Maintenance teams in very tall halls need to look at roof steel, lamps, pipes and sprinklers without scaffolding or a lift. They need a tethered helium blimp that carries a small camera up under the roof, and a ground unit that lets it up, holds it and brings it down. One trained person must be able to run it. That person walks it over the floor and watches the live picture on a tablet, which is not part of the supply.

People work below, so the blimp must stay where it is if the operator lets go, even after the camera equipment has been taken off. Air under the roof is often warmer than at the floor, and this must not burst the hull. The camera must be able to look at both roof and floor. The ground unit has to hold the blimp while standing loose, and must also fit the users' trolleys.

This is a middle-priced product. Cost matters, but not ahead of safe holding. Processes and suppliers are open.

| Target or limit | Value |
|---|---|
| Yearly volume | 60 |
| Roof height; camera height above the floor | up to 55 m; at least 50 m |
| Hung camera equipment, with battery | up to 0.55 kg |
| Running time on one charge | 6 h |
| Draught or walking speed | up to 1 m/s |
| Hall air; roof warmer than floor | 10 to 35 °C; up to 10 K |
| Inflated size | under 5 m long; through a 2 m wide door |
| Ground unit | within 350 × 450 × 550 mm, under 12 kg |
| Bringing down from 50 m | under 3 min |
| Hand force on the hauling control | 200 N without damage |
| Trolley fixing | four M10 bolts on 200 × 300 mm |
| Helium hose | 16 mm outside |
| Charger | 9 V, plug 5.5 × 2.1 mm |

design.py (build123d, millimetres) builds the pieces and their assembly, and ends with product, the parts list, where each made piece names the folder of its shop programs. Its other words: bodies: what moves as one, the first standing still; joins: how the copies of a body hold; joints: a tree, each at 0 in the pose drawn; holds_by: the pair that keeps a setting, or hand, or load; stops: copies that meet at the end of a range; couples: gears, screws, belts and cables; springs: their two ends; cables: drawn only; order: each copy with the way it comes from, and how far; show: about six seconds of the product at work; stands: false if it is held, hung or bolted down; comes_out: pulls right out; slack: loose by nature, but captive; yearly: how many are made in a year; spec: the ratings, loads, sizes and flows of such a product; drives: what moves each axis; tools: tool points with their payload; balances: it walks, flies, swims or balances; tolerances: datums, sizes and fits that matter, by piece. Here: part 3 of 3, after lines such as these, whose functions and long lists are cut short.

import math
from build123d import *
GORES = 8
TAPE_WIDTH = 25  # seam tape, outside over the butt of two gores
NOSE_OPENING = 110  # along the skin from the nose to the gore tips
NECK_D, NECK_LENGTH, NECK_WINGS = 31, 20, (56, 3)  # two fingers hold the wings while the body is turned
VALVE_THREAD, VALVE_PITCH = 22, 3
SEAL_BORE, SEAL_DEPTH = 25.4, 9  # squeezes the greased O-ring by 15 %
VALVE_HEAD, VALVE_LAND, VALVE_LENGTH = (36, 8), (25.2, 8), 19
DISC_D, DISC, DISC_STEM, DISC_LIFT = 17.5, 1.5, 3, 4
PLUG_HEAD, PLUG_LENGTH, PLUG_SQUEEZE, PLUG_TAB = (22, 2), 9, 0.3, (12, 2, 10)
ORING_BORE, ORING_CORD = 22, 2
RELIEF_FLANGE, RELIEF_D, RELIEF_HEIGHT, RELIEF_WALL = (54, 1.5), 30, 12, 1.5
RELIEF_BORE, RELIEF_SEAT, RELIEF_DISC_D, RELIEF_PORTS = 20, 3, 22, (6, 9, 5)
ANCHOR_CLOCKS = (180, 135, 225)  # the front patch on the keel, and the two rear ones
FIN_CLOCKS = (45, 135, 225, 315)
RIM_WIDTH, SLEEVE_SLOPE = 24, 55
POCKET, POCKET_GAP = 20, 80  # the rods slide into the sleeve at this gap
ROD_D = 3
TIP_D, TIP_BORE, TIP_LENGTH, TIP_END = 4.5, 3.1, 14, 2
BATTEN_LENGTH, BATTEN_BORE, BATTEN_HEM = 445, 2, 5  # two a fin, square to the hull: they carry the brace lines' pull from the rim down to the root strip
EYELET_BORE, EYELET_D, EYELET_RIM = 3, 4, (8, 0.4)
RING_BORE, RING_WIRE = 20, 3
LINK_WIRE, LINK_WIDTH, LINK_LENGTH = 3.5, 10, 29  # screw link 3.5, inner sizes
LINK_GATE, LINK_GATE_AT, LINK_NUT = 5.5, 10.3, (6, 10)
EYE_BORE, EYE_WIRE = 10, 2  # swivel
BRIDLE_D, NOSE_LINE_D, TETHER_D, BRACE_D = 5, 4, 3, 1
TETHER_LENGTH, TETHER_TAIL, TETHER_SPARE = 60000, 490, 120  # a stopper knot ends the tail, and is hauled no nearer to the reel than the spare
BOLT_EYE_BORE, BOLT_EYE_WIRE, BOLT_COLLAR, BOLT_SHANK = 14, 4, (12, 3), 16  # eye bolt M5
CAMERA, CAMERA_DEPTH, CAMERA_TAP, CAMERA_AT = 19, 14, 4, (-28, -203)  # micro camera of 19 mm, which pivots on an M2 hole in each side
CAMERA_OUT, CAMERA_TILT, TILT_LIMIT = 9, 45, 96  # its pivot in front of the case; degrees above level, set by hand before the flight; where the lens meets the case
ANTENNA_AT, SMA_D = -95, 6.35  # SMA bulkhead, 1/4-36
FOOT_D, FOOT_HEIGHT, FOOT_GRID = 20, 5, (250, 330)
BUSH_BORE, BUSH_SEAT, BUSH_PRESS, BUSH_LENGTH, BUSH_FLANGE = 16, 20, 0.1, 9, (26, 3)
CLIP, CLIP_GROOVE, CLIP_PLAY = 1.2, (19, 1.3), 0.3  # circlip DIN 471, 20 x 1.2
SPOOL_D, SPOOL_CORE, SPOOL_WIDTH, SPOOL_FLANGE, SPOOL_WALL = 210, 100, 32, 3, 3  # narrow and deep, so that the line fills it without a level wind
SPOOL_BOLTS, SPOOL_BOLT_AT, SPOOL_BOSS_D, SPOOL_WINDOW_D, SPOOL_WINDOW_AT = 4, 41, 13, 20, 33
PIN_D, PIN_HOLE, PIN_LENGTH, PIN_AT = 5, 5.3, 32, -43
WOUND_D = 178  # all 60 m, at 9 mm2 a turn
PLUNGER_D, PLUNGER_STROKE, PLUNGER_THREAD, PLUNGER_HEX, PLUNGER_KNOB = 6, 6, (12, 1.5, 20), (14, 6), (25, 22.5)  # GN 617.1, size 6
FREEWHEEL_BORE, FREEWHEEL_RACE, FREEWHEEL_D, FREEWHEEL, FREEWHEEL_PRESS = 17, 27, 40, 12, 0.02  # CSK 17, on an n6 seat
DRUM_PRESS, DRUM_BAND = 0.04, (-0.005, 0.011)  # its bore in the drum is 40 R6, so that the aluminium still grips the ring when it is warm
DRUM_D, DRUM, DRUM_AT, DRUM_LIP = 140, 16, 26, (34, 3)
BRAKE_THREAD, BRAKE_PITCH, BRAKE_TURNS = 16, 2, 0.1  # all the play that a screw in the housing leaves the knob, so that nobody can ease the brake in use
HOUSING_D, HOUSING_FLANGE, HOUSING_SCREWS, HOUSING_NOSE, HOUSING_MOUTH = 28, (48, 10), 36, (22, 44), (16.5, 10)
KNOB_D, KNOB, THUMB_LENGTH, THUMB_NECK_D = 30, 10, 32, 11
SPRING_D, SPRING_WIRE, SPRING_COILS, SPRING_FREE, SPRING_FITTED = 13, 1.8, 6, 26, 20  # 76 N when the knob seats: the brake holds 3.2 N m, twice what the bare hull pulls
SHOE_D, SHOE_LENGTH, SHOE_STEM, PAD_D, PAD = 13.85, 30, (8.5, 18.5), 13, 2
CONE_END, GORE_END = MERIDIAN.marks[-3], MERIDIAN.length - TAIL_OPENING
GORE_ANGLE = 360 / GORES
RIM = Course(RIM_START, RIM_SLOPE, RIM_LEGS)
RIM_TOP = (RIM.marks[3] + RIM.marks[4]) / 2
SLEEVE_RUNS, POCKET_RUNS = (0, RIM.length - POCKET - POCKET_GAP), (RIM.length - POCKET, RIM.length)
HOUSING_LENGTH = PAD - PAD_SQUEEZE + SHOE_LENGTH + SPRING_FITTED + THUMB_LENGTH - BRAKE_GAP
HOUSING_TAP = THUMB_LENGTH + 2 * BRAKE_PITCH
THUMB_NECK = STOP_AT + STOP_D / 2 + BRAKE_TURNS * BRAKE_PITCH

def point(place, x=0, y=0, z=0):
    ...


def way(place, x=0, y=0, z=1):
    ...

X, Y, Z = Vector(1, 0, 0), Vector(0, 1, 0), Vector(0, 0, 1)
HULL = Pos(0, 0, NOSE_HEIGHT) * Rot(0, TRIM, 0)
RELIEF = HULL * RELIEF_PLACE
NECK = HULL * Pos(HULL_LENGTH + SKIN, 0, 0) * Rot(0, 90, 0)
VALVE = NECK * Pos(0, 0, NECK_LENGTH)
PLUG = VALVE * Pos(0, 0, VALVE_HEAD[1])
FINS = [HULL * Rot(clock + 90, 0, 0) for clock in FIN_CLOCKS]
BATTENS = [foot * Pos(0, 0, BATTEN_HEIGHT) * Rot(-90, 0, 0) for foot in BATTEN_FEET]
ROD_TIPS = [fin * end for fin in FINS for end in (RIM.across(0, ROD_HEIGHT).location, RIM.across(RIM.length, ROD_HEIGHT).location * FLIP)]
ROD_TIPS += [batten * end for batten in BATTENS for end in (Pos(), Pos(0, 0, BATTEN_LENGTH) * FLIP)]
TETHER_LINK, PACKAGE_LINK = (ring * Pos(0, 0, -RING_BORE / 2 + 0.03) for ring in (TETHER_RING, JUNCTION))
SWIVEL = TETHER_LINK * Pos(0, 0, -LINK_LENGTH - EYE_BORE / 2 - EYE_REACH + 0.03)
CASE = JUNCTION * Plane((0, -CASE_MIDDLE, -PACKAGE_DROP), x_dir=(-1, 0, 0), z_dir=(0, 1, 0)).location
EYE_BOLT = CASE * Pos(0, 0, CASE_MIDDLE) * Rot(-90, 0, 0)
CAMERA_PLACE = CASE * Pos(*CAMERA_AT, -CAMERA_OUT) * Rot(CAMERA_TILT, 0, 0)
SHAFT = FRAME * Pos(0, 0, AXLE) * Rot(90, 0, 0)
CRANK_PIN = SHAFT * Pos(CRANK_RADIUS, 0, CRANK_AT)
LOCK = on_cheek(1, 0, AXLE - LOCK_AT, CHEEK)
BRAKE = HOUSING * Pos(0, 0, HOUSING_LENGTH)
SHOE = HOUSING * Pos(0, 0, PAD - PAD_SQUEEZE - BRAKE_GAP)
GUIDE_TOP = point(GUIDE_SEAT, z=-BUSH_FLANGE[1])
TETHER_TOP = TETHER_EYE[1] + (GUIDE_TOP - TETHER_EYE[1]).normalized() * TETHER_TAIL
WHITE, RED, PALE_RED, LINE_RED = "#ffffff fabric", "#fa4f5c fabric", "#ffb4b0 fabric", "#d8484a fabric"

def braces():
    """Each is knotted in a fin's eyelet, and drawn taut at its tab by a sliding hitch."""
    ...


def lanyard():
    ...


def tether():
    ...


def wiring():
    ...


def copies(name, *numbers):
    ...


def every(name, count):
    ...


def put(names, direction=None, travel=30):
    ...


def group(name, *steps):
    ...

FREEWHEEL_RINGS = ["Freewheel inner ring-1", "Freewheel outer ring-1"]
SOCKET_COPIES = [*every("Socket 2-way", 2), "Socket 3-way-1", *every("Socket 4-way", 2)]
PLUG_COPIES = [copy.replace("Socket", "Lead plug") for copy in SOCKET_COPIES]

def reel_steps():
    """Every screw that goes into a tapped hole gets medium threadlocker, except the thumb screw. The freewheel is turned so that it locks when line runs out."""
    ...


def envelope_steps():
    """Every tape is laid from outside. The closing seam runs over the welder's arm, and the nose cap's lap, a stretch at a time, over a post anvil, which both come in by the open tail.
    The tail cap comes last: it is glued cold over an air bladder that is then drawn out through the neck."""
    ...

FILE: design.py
def fin_steps(k):
    n, fin, aft, pair = k + 1, FINS[k], way(HULL, 1, 0, 0), (2 * k + 1, 2 * k + 2)
    tips = lambda rod: [put(f"Rod tip-{j + 1}", -way(ROD_TIPS[j])) for j in (2 * rod, 2 * rod + 1)]
    return [
        group(f"bow {n}", put(f"Ferrule-{n}"), put(f"Front rod-{n}", -aft), put(f"Rear rod-{n}", aft), *tips(k)),
        *[group(f"batten {j}", put(f"Batten-{j}"), *tips(3 + j)) for j in pair],
        group(
            f"fin {n}", put(f"Fin skin-{n}"), put([f"Rim facing-{n}", f"Loop tape-{n}"], -way(fin)), put([f"Rim sleeve-{n}", f"Rod pocket-{n}", *copies("Batten sleeve", *pair)], way(fin)),
            put(copies("Eyelet", *pair), way(fin)), put(copies("Eyelet washer", *pair), -way(fin)),
            {"put": [f"@bow {n}"], "along": f"Rim sleeve-{n}"}, *[put(f"@batten {j}", -way(BATTENS[j - 1]), BATTEN_LENGTH + 10) for j in pair],
        ),
        put(f"@fin {n}", way(fin), 40), put(copies("Fin washer", *pair), way(fin), 20), put(copies("Fin screw", *pair), way(fin), 20), put(copies("Wing nut", *pair), -way(fin), 20),
    ]


def package_steps():
    return [
        put("Case-1"), put(every("Insert", 4), Y), put("Eye bolt-1", Z), put("Washer M5-1", -Z, 10.5), put("Lock nut M5-1", -Z, 10),
        put("Charge socket-1", -X), put("Socket nut-1", X, 14), put("Switch-1", -Y), put("Antenna jack-1", -X, 14), put("Jack nut-1", X), put("Antenna-1", X),
        group("camera", put("Camera-1"), put("Friction washer-1", X), put("Friction washer-2", -X)), put("@camera", -Y), put("Pivot screw-1", X, 12), put("Pivot screw-2", -X, 12),
        put("Video transmitter-1", Y, 60), put(every("Module screw", 4), Y, 50),
        group("board", put("Power board-1"), put(SOCKET_COPIES, Y)),
        put("@board", Y, 50), put(every("Board screw", 4), Y, 50), put("Battery pack-1", Y, 50), put(PLUG_COPIES, Y, 50),
        group("lid", put("Lid-1"), put("Foam pad-1", -Y)), put("@lid", Y), put(every("Lid screw", 4), Y),
    ]


TIES = {
    "Front bridle cord-1": ["Anchor tab-1", "Bridle ring-1"], "Middle bridle cord-1": ["Bridle ring-1", "Bridle ring-2"],
    "Rear bridle cord-1": ["Bridle ring-2", "Anchor tab-2", "Anchor tab-3"], "Nose cord-1": ["Nose tab-1"], "Tether knot-1": ["Swivel barrel-1"],
    "Package cord-1": ["Screw link-2", "Eye bolt-1", "Case-1"], "Steadying cord-1": ["Case-1"],
}


def rigging_steps():
    """Rings and swivel go in through the gates of the links, whose nuts are run back for it."""
    gate = lambda k: {f"Link nut-{k}": -Z * (LINK_GATE + LINK_NUT[1]) / 2}
    bend = LINK_LENGTH - LINK_WIDTH / 2
    return [
        *[step for k in (1, 2) for step in (put([f"Screw link-{k}", f"Link nut-{k}"], -Y), {"put": [f"Bridle ring-{k}"], "path": [-Z * (LINK_GATE_AT - RING_WIRE / 2), Y * 30], "aside": gate(k)})],
        {"put": ["Swivel spindle-1", "Swivel barrel-1"], "turn": {"at": point(TETHER_LINK, z=-bend), "axis": X, "angle": 90}, "path": [-Y * (EYE_BORE - LINK_WIRE) / 2, Z * (bend - LINK_GATE_AT), Y * 30], "aside": gate(1)},
        *[{"put": [tied], "in_place": "tied"} for tied in TIES],
    ]


# ================================================================ product
def made(name, material, finish, **more):
    return {name: {"folder": name.lower().replace(" ", "_"), "material": material, "finish": finish, **more}}


def bought(name, sold_as, finish=None, **more):
    return {name: {"bought": sold_as, **({"finish": finish} if finish else {}), **more}}


def thread(male, d, pitch, start, end):
    return [{"male": male, "d": d, "pitch": pitch, "from": start, "to": end}]


ANCHOR_PIECES = [("Front patch-1", every("Front cross strip", 2)), ("Rear patch-1", copies("Rear cross strip", 1, 2)), ("Rear patch-2", copies("Rear cross strip", 3, 4))]
gore_at = lambda clock: f"Gore-{round(clock / GORE_ANGLE) % GORES + 1}"
PAY_OUT = math.radians(SPOOL_CORE + WOUND_D) / 4  # mm of line for a degree of the crank, at half fill
PAID = (TETHER_TOP - GUIDE_TOP).length
SWIVEL_NAME, ROD_NAME = "stainless ball-bearing swivel, 100 kg", "pultruded glass-fibre rod 3 mm"
PLUNGER_NAME = "indexing plunger with rest position GN 617.1, pin 6, M12 x 1.5"
VALVE_NAME = "two-part screw inflation valve with non-return disc, hose socket 16"
RELIEF_NAME = "weld-in relief valve for airships, bore 20, opens at 20 mbar"
FREEWHEEL_NAME = "freewheel CSK 17, sprag clutch with ball bearing, 17 x 40 x 12, 40 N m"
SLEEVE_NAME = "nylon bias tape 30 mm from the roll"
SMA_PITCH, VALVE_OUT, PLUG_OUT = 25.4 / 36, 360 * 2 * VALVE_LENGTH // VALVE_PITCH, 2 * PLUG_LENGTH
TILT_RANGE = [side * TILT_LIMIT - CAMERA_TILT for side in (-1, 1)]
BRAKE_PLAY, SHOE_LIFT = 360 * BRAKE_TURNS, SPRING_FITTED - SHOE_STEM[1]
CORDS = {"Front bridle cord": 8, "Middle bridle cord": 11, "Rear bridle cord": 48, "Nose cord": 22, "Package cord": 49, "Steadying cord": 8}  # grams

PIECES = {
    **{k: v for name in ("Gore", "Nose cap", "Tail cap", "Front patch", "Rear patch", "Front cross strip", "Rear cross strip", "Anchor tab", "Nose tab", "Brace tab", "Root strip") for k, v in made(name, "fabric", WHITE).items()},
    **bought("Seam tape", f"polyurethane-coated seam tape {TAPE_WIDTH} mm from the roll, {round(GORE_END - NOSE_OPENING, -1):.0f} long", WHITE, material="fabric", grams=13),
    **bought("Fill neck", "weld-in base of the screw inflation valve, with wings", "black plastic", material="PVC", grams=12, threads=thread(False, VALVE_THREAD, VALVE_PITCH, [0, 0, NECK_LENGTH - SEAL_DEPTH], [0, 0, 0])),
    **bought("Valve body", VALVE_NAME, "black plastic", material="PP", grams=9, threads=thread(True, VALVE_THREAD, VALVE_PITCH, [0, 0, -VALVE_LAND[1] - 1], [0, 0, -VALVE_LENGTH])),
    **bought("Valve disc", VALVE_NAME, "black rubber", material="rubber NBR", grams=0.6),
    **bought("Fill plug", "stopper of the screw inflation valve, on a lanyard", "black rubber", material="rubber NBR", grams=2),
    **bought("Relief valve", RELIEF_NAME, "white plastic", material="PVC", grams=9), **bought("Relief disc", RELIEF_NAME, "white rubber", material="silicone", grams=1),
    **bought("O-ring", f"ORING {ORING_BORE}x{ORING_CORD}", material="rubber NBR"),
    **made("Fin skin", "fabric", RED), **made("Rim facing", "fabric", PALE_RED), **made("Loop tape", "fabric", RED), **made("Batten sleeve", "fabric", RED),
    **bought("Rim sleeve", f"{SLEEVE_NAME}, {round(SLEEVE_RUNS[1] + RIM_WIDTH / 2, -1):.0f} long", PALE_RED, material="fabric", grams=5.5),
    **bought("Rod pocket", f"{SLEEVE_NAME}, {round(POCKET + RIM_WIDTH / 2)} long", PALE_RED, material="fabric", grams=0.1),
    **bought("Batten", f"pultruded carbon kite tube {ROD_D} x {BATTEN_BORE}, {BATTEN_LENGTH - 2 * TIP_END} long", "black plastic", material="carbon fibre", grams=2.7),
    **bought("Eyelet", f"eyelet {EYELET_BORE} mm", "aluminium", material="aluminium 5052-H32", grams=0.1), **bought("Eyelet washer", f"backing ring of an eyelet {EYELET_BORE} mm", "aluminium", material="aluminium 5052-H32", grams=0.05),
    **bought("Fin washer", "large nylon washer ISO 7093 M5", "white plastic", material="PA6", grams=0.2),
    **bought("Front rod", f"{ROD_NAME}, {round(RIM_TOP - TIP_END)} long", "white plastic", material="glass fibre", grams=9.5),
    **bought("Rear rod", f"{ROD_NAME}, {round(RIM.length - RIM_TOP - TIP_END)} long", "white plastic", material="glass fibre", grams=13.5),
    **made("Ferrule", "aluminium 6061-T6", "aluminium"),
    **bought("Rod tip", "end cap for 3 mm kite rod", "black rubber", material="rubber", grams=0.2),
    **bought("Fin screw", "nylon pan head screw M5 x 10", "white plastic", material="PA6", grams=0.5, threads=thread(True, 5, 0.8, [0, 0, 0], [0, 0, -10])),
    **bought("Wing nut", "nylon wing nut M5", "white plastic", material="PA6", grams=0.6, threads=thread(False, 5, 0.8, [0, 0, 0], [0, 0, 6.5])),
    **bought("Bridle ring", f"welded ring {RING_WIRE} x {RING_BORE}", "stainless steel", material="stainless steel 316", grams=4),
    **bought("Screw link", "screw link 3.5 mm", "stainless steel", material="stainless steel 316", grams=6.5),
    **bought("Link nut", "screw link 3.5 mm", "stainless steel", material="stainless steel 316", grams=1.5),
    **{k: v for name, grams in CORDS.items() for k, v in bought(name, f"braided polyester cord {NOSE_LINE_D if name == 'Nose cord' else BRIDLE_D} mm, cut to length", WHITE, material="fabric", grams=grams).items()},
    **bought("Tether knot", "end of the braided polyester line 3 mm", LINE_RED, material="fabric", grams=2.5),
    **bought("Swivel spindle", SWIVEL_NAME, "stainless steel", material="stainless steel 304", grams=2),
    **bought("Swivel barrel", SWIVEL_NAME, "stainless steel", material="stainless steel 304", grams=7),
    **made("Case", "PA12", "white plastic"), **made("Lid", "PA12", "white plastic"), **made("Foam pad", "foam", "dark grey foam"),
    **bought("Insert", "INSERT M3x5"), **bought("Lid screw", "ISO7380 M3x8"),
    **bought("Eye bolt", "eye bolt M5 x 16", "stainless steel", material="stainless steel 304", grams=11, threads=thread(True, 5, 0.8, [0, 0, 0], [0, 0, -BOLT_SHANK])),
    **bought("Washer M5", "ISO7089 M5"), **bought("Lock nut M5", "ISO7040 M5"),
    **bought("Battery pack", "lithium-ion battery pack 2 x 18650, 7.4 V 2.6 Ah, with balancing protection board and 10 k thermistor on a 3-wire lead", "blue plastic", grams=100),
    **made("Power board", "FR4", "green"), **bought("Board screw", "TAPPING 2.9x9.5"), **bought("Module screw", "TAPPING 2.2x6.5"),
    **{k: v for ways in (2, 3, 4) for k, v in bought(f"Socket {ways}-way", f"JST B{ways}B-XH-A header, 3 A", "white plastic", material="PA6", grams=(ways + 1) / 10).items()},
    **{k: v for ways in (2, 3, 4) for k, v in bought(f"Lead plug {ways}-way", f"JST XHP-{ways} plug, 3 A", "white plastic", material="PA6", grams=ways / 10).items()},
    **bought("Charge socket", "JACK 5.5x2.1"), **bought("Socket nut", "ISO4035 M8x1"),
    **bought(
        "Camera", "micro camera 19 x 19, M12 lens of 150 degrees, battery volts shown in its video, 5 V 0.75 W", "black plastic", grams=9,
        threads=[hole for side in (-1, 1) for hole in thread(False, 2, 0.4, [side * CAMERA / 2, 0, 0], [side * (CAMERA / 2 - CAMERA_TAP), 0, 0])],
    ),
    **made("Friction washer", "rubber", "black rubber"), **bought("Pivot screw", "ISO4762 M2x8"),
    **bought("Video transmitter", "5.8 GHz video transmitter module, 5 V 1.5 W", "dark grey plastic", grams=8),
    **bought("Switch", "SWITCH rocker", "light grey plastic"),
    **bought("Antenna jack", "SMA bulkhead jack on RG178 pigtail", "brass", material="brass C360", grams=4, threads=thread(True, SMA_D, SMA_PITCH, [0, 0, 0], [0, 0, 11])),
    **bought("Jack nut", "SMA nut 1/4-36", "brass", material="brass C360", grams=0.4, threads=thread(False, SMA_D, SMA_PITCH, [0, 0, 0], [0, 0, 2])),
    **bought("Antenna", "bendable whip antenna 5.8 GHz, SMA", "white plastic", grams=12, threads=thread(False, SMA_D, SMA_PITCH, [0, 0, 0], [6, 0, 0])),
    **made("Foot plate", "mild steel S235", "dark grey paint"), **bought("Rubber foot", f"FOOT {FOOT_D}x{FOOT_HEIGHT}"),
    **made("Crank cheek", "aluminium 5052-H32", "aluminium"), **made("Brake cheek", "aluminium 5052-H32", "aluminium"),

    **made("Guide bar", "aluminium 6061-T6", "aluminium"), **made("Carrying bar", "aluminium 6061-T6", "aluminium"), **made("Keeper bar", "aluminium 6061-T6", "aluminium", folder="carrying_bar"),
    **made("Brake bar", "aluminium 6061-T6", "aluminium"), **made("Brake drum", "aluminium 6061-T6", "aluminium"), **made("Spool flange", "aluminium 5052-H32", "aluminium"),
    **bought("Freewheel inner ring", FREEWHEEL_NAME, "steel", material="bearing steel 100Cr6", grams=30), **bought("Freewheel outer ring", FREEWHEEL_NAME, "steel", material="bearing steel 100Cr6", grams=50),
    **bought("Spool screw", "ISO7380 M5x45"), **bought("Housing screw", "ISO7380 M5x20"), **bought("Stop screw", "ISO7380 M4x8"),
    **made("Bush", "acetal (POM)", "white plastic"), **made("Line guide", "acetal (POM)", "white plastic"), **made("Grip", "acetal (POM)", "black plastic"),
    **made("Shaft", "stainless steel 303", "stainless steel"), **made("Crank", "stainless steel 304", "stainless steel"), **made("Grip sleeve", "stainless steel 304", "stainless steel"),
    **made("Spool", "PA12", "dark grey plastic"), **made("Thumb screw", "brass C360", "brass", threads=thread(True, BRAKE_THREAD, BRAKE_PITCH, [0, 0, -THUMB_NECK], [0, 0, -THUMB_LENGTH])),
    **made("Brake housing", "aluminium 6061-T6", "aluminium", threads=thread(False, BRAKE_THREAD, BRAKE_PITCH, [0, 0, HOUSING_LENGTH - HOUSING_MOUTH[1]], [0, 0, HOUSING_LENGTH - HOUSING_TAP])),
    **made("Brake spring", "spring steel", "steel"), **made("Brake shoe", "brass C360", "brass"), **made("Brake pad", "rubber", "black rubber"),
    **bought("Plunger body", PLUNGER_NAME, "blackened steel", material="steel", grams=18, threads=thread(True, *PLUNGER_THREAD[:2], [0, 0, 0], [0, 0, -PLUNGER_THREAD[2]])),
    **bought("Plunger pin", PLUNGER_NAME, "black plastic", material="steel", grams=13), **bought("Plunger nut", "ISO4035 M12x1.5"),
    **bought("Circlip", f"circlip DIN 471 {BUSH_SEAT} x {CLIP}", "blackened steel", material="spring steel", grams=1.3, flexible=True),
    **bought("Wound tether", "braided polyester line 3 mm, 60 m, 1,500 N", LINE_RED, material="fabric", grams=280),
    **bought("Screw M6", "ISO7380 M6x12"), **bought("Screw M5", "ISO7380 M5x12"), **bought("Grip screw", "ISO4762 M6x80"),
    **bought("Washer M6", "large washer ISO 7093 M6", "zinc steel", material="steel", grams=2.8), **bought("Lock nut M6", "ISO7040 M6"),
    **bought("Cross pin", f"slotted spring pin ISO 8752 {PIN_D} x {PIN_LENGTH}", "blackened steel", material="spring steel", grams=3),
}

HULL_COPIES = [
    *every("Gore", GORES), *every("Seam tape", GORES), "Nose cap-1", "Tail cap-1", "Fill neck-1", "Relief valve-1", "Nose tab-1", "Front patch-1", *every("Rear patch", 2),
    *every("Anchor tab", 3), *every("Front cross strip", 2), *every("Rear cross strip", 4), *every("Bridle ring", 2),
    "Front bridle cord-1", "Middle bridle cord-1", "Rear bridle cord-1", "Nose cord-1",
    *[copy for name in ("Root strip", "Fin skin", "Loop tape", "Rim facing", "Rim sleeve", "Rod pocket", "Front rod", "Rear rod", "Ferrule") for copy in every(name, 4)],
    *[copy for name in ("Brace tab", "Batten", "Batten sleeve", "Eyelet", "Eyelet washer", "Fin washer", "Fin screw", "Wing nut") for copy in every(name, 8)],
    *every("Rod tip", len(ROD_TIPS)),
]
CAMERA_COPIES = ["Camera-1", *every("Friction washer", 2), *every("Pivot screw", 2)]
PACKAGE_COPIES = ["Screw link-2", "Link nut-2", "Package cord-1", "Steadying cord-1", *(copy for step in package_steps() for part in step.get("steps", [step]) for copy in part["put"] if copy[0] != "@" and copy not in CAMERA_COPIES)]

JOINS = [
    # The envelope is bonded with hot-melt polyurethane, so that no stitch pierces it
    *[[f"Seam tape-{k + 1}", f"Gore-{(k + j) % GORES + 1}", "glue"] for k in range(GORES) for j in (0, 1)],
    *[[cap, cloth, "glue"] for cap in ("Nose cap-1", "Tail cap-1") for cloth in every("Gore", GORES) + every("Seam tape", GORES)],
    ["Fill neck-1", "Tail cap-1", "glue"], ["Relief valve-1", "Nose cap-1", "glue"], ["Nose tab-1", "Nose cap-1", "glue"],
    *[[doubler, gore_at(clock), "glue"] for (doubler, _), clock in zip(ANCHOR_PIECES, ANCHOR_CLOCKS)],
    *[[copy, doubler, "glue"] for k, (doubler, strips) in enumerate(ANCHOR_PIECES) for copy in (f"Anchor tab-{k + 1}", *strips)],
    *[[f"Brace tab-{k + 1}", gore_at(FIN_CLOCKS[k % 4] - 45), "glue"] for k in range(8)],
    *[[f"Root strip-{k + 1}", gore_at(clock), "glue"] for k, clock in enumerate(FIN_CLOCKS)],
    *[[f"{name}-{k}", f"Fin skin-{k}", "sew"] for name in ("Rim facing", "Rim sleeve", "Rod pocket", "Loop tape") for k in range(1, 5)],  # the loop tape also clings to the root strip, between the fin's two screws
    *[[f"Ferrule-{k}", f"Front rod-{k}", "glue"] for k in range(1, 5)],
    *[[f"Rod tip-{k + 1}", f"{('Front', 'Rear')[k % 2]} rod-{k // 2 + 1}", "glue"] for k in range(8)],
    *[[f"Rod tip-{k + 9}", f"Batten-{k // 2 + 1}", "glue"] for k in range(16)],
    *[[f"Batten sleeve-{k + 1}", f"Fin skin-{k // 2 + 1}", "sew"] for k in range(8)],
    *[[f"Eyelet washer-{k}", f"Eyelet-{k}", "crimp"] for k in range(1, 9)],
    *[[tied, to, "linked" if tied == "Tether knot-1" else "tie"] for tied, ends in TIES.items() for to in ends], ["Swivel spindle-1", "Screw link-1", "linked"],
    *[[insert, "Case-1", "press"] for insert in every("Insert", 4)],  # knurled, and melted in hot
    ["Switch-1", "Case-1", "snap"], ["Foam pad-1", "Lid-1", "glue"], *[[washer, "Camera-1", "glue"] for washer in every("Friction washer", 2)],
    *[[screw, "Camera-1", "glue"] for screw in every("Pivot screw", 2)],  # threadlocker: they turn with the camera, and keep the washers' squeeze
    *[[socket, "Power board-1", "solder"] for socket in SOCKET_COPIES],
    *[[plug, socket, "press"] for plug, socket in zip(PLUG_COPIES, SOCKET_COPIES)],  # held by their contacts and a friction ramp
    *[[foot, "Foot plate-1", "glue"] for foot in every("Rubber foot", 4)],
    ["Bush-1", "Crank cheek-1", "press"], ["Bush-2", "Brake cheek-1", "press"], ["Line guide-1", "Guide bar-1", "press"],
    *[[clip, holder, "snap"] for clip, holder in zip(every("Circlip", 3), ("Bush-1", "Bush-2", "Line guide-1"))],
    ["Cross pin-1", "Shaft-1", "press"], ["Wound tether-1", "Spool-1", "linked"], ["Brake pad-1", "Brake shoe-1", "glue"],
    [FREEWHEEL_RINGS[0], "Shaft-1", "press"], [FREEWHEEL_RINGS[1], "Brake drum-1", "press"],
]

product = {
    "name": "Tethered indoor inspection blimp",
    "yearly": 60,
    "balances": True,  # it floats on 3.75 m3 of helium
    "stands": False,
    "drives": [],  # it has no motor: the operator works the reel by hand
    "pieces": PIECES,
    "bodies": {
        "reel": ["Foot plate-1"],
        "spool": [
            "Spool-1", *every("Spool flange", 2), *every("Spool screw", SPOOL_BOLTS), *copies("Lock nut M5", 2, 3, 4, 5), "Shaft-1", "Cross pin-1", FREEWHEEL_RINGS[0], "Wound tether-1",
            "Crank-1", *every("Washer M6", 2), "Screw M6-11", "Grip sleeve-1", "Grip screw-1", "Lock nut M6-1",
        ],
        "drum": ["Brake drum-1", FREEWHEEL_RINGS[1]],
        "grip": ["Grip-1"],
        "lock": ["Plunger pin-1"],
        "brake": ["Thumb screw-1"],
        "shoe": ["Brake shoe-1", "Brake pad-1"],
        "tether end": ["Swivel barrel-1", "Tether knot-1"],
        "tether link": ["Swivel spindle-1", "Screw link-1", "Link nut-1"],
        "hull": HULL_COPIES,
        "valve": ["Valve body-1", "O-ring-1"],
        "valve disc": ["Valve disc-1"],
        "plug": ["Fill plug-1"],
        "relief disc": ["Relief disc-1"],
        "package": PACKAGE_COPIES,
        "camera": CAMERA_COPIES,
    },
    "joins": JOINS,
    "tolerances": {"Brake drum": {"features": [{"at": [(FREEWHEEL_D - DRUM_PRESS) / 2, 0, DRUM / 2], "size": list(DRUM_BAND)}]}},
    "joints": [
        {"name": "crank", "type": "hinge", "on": "reel", "moves": "spool", "at": SHAFT.position, "axis": Y, "holds_by": ["Brake pad-1", "Brake drum-1"]},  # against the blimp's pull the sprags lock the spool to the drum
        {"name": "freewheel", "type": "hinge", "on": "spool", "moves": "drum", "at": point(SHAFT, z=DRUM_AT), "axis": Y, "holds_by": FREEWHEEL_RINGS},  # one way only: the drum stands while the spool hauls line in
        {"name": "grip", "type": "hinge", "on": "spool", "moves": "grip", "at": CRANK_PIN.position, "axis": Y},
        {"name": "lock", "type": "slide", "on": "reel", "moves": "lock", "at": LOCK.position, "axis": -Y, "range": [0, PLUNGER_STROKE], "holds_by": ["Plunger pin-1", "Plunger body-1"]},  # its own spring pushes it in, and a quarter turn parks it drawn back
        {"name": "brake", "type": "screw", "on": "reel", "moves": "brake", "at": BRAKE.position, "axis": way(BRAKE), "pitch": BRAKE_PITCH, "range": [0, BRAKE_PLAY]},  # it stays on; the stop screw comes out only for service
        {"name": "shoe", "type": "slide", "on": "reel", "moves": "shoe", "at": SHOE.position, "axis": way(SHOE), "range": [0, SHOE_LIFT]},
        {"name": "height", "type": "cord", "on": "reel", "moves": "tether end", "at": GUIDE_TOP, "range": [round(PAID - TETHER_LENGTH, -3), round(PAID - TETHER_SPARE, -2)]},
        {"name": "yaw", "type": "hinge", "on": "tether end", "moves": "tether link", "at": SWIVEL.position, "axis": Z},
        {"name": "ride", "type": "ball", "on": "tether link", "moves": "hull", "at": TETHER_LINK.position, "axis": Z, "slack": True, "holds_by": "load"},  # pitch and roll: free, 5 degrees each way in use
        {"name": "swing", "type": "ball", "on": "hull", "moves": "package", "at": PACKAGE_LINK.position, "axis": Z, "slack": True},  # free, 15 degrees each way in use
        {"name": "tilt", "type": "hinge", "on": "package", "moves": "camera", "at": CAMERA_PLACE.position, "axis": way(CASE, 1, 0, 0), "range": TILT_RANGE, "holds_by": ["Friction washer-1", "Case-1"]},
        {"name": "dump", "type": "screw", "on": "hull", "moves": "valve", "at": VALVE.position, "axis": way(VALVE), "pitch": VALVE_PITCH, "range": [0, VALVE_OUT], "comes_out": True},  # the thread lets go after three turns, and the rest is a straight pull
        {"name": "plug", "type": "slide", "on": "valve", "moves": "plug", "at": PLUG.position, "axis": way(PLUG), "range": [0, PLUG_OUT], "comes_out": True, "holds_by": ["Fill plug-1", "Valve body-1"]},
        # Each disc is shut by the spring inside its valve
        {"name": "fill", "type": "slide", "on": "valve", "moves": "valve disc", "at": VALVE.position, "axis": -way(VALVE), "range": [0, DISC_LIFT], "holds_by": ["Valve disc-1", "Valve body-1"]},
        {"name": "relief", "type": "slide", "on": "hull", "moves": "relief disc", "at": RELIEF.position, "axis": way(RELIEF), "range": [0, DISC_LIFT], "holds_by": ["Relief disc-1", "Relief valve-1"]},
    ],
    "stops": [
        *[{"joint": "lock", "at": end, "between": ["Plunger pin-1", "Plunger body-1"]} for end in (0, PLUNGER_STROKE)],
        {"joint": "brake", "at": 0, "between": ["Thumb screw-1", "Brake housing-1"]},
        {"joint": "brake", "at": BRAKE_PLAY, "between": ["Thumb screw-1", "Stop screw-1"]},
        {"joint": "shoe", "at": 0, "between": ["Brake pad-1", "Brake drum-1"]},
        {"joint": "shoe", "at": SHOE_LIFT, "between": ["Brake shoe-1", "Thumb screw-1"]},
        *[{"joint": "fill", "at": end, "between": ["Valve disc-1", "Valve body-1"]} for end in (0, DISC_LIFT)],
        *[{"joint": "relief", "at": end, "between": ["Relief disc-1", "Relief valve-1"]} for end in (0, DISC_LIFT)],
        *[{"joint": "tilt", "at": end, "between": ["Camera-1", "Case-1"]} for end in TILT_RANGE],
        {"joint": "plug", "at": 0, "between": ["Fill plug-1", "Valve body-1"]},
    ],
    "springs": [{"copy": "Brake spring-1", "from": ["shoe", point(SHOE, z=SHOE_LENGTH)], "to": ["brake", point(BRAKE, z=-THUMB_LENGTH)]}],
    "couples": [{"follows": "height", "drive": "crank", "ratio": -PAY_OUT, "drum": "Wound tether-1"}],  # a turn pays out 320 mm from the bare core and 550 from the full spool
    "tools": [{"on": "Eye bolt-1", "at": EYE_BOLT.position, "payload_kg": 0.55}],  # the package itself, at its heaviest
    # 7.4 V, 0.35 A: battery pack -> BT1 -> 2 A fuse -> J2 and the rocker switch -> diode -> step-down converter.
    # 5 V, 0.45 A: converter -> J3, camera (0.15 A) and J4, transmitter (0.3 A); the third wire of both carries the video, and the camera's fourth the battery's volts.
    # 9 V, 0.67 A, on the ground: mains adapter -> charge socket -> J5 -> 1 A fuse -> charger, 8.4 V -> 2 A fuse -> BT1, whose third wire brings it the pack's thermistor.
    # The transmitter feeds the antenna through its coaxial lead. Nothing is driven, so there is no stop circuit; the hull has no wiring.
    "cables": [*tether(), *braces(), lanyard(), *wiring()],
    "order": [
        *reel_steps(),
        group("envelope", *envelope_steps(), *[step for k in range(4) for step in fin_steps(k)]),
        put("@envelope", Z, 500),
        group("package", *package_steps()), put("@package", -Z),
        *rigging_steps(),
    ],
    "show": [
        {"move": {"tilt": -CAMERA_TILT}, "seconds": 0.4},
        {"move": {"tilt": 25}, "seconds": 0.7},
        {"move": {"crank": 1080}, "seconds": 1.5},
        {"move": {"yaw": 50, "ride.tilt": 5, "swing.tilt": -12, "swing.turn": 10}, "seconds": 1.3},
        {"move": {"yaw": -40, "ride.tilt": -3, "ride.lean": 5, "swing.tilt": 8, "swing.lean": -12, "swing.turn": -10}, "seconds": 1.3},
        {"move": {"crank": 0, "freewheel": 1080, "yaw": 0, "ride.tilt": 0, "ride.lean": 0, "swing.tilt": 0, "swing.lean": 0, "swing.turn": 0}, "seconds": 1.5},
    ],
    "spec": {
        "grams": 13100,  # an estimate: 3.1 kg airborne with the tether, and 10 kg of reel, which is also the anchor
        "volts": 7.4, "watts": 2.7, "run_hours": 6,
        "loads": [{"on": "Line guide-1", "newtons": 17, "way": Z}, {"joint": "crank", "newtons": 200}],  # the bare hull's lift; a hand's full force on the grip
        # Filled soft, to 3 mbar. 60 m of height and 10 K of warmth would add 42 in a rigid hull, and add 16 in this cloth (100 N/mm, an estimate).
        # The relief valve opens at 20 and passes 25 litres a second at 25: a seam then carries 1.8 N/mm, or 0.14 MPa on its laps.
        "flows": [
            {"of": "helium", "bar": 0.025, "in": point(PLUG, z=-PLUG_LENGTH - 3), "out": point(NECK, z=-10), "open": {"plug": PLUG_OUT, "fill": DISC_LIFT}, "shut": {"plug": PLUG_OUT, "fill": 0}, "bore": 4},
            {"of": "helium", "bar": 0.025, "in": point(RELIEF), "out": point(RELIEF, RELIEF_D / 2 - 0.5, 0, RELIEF_SEAT + RELIEF_PORTS[2] / 2), "open": {"relief": DISC_LIFT}, "shut": {"relief": 0}, "bore": 3},
        ],
    },
}
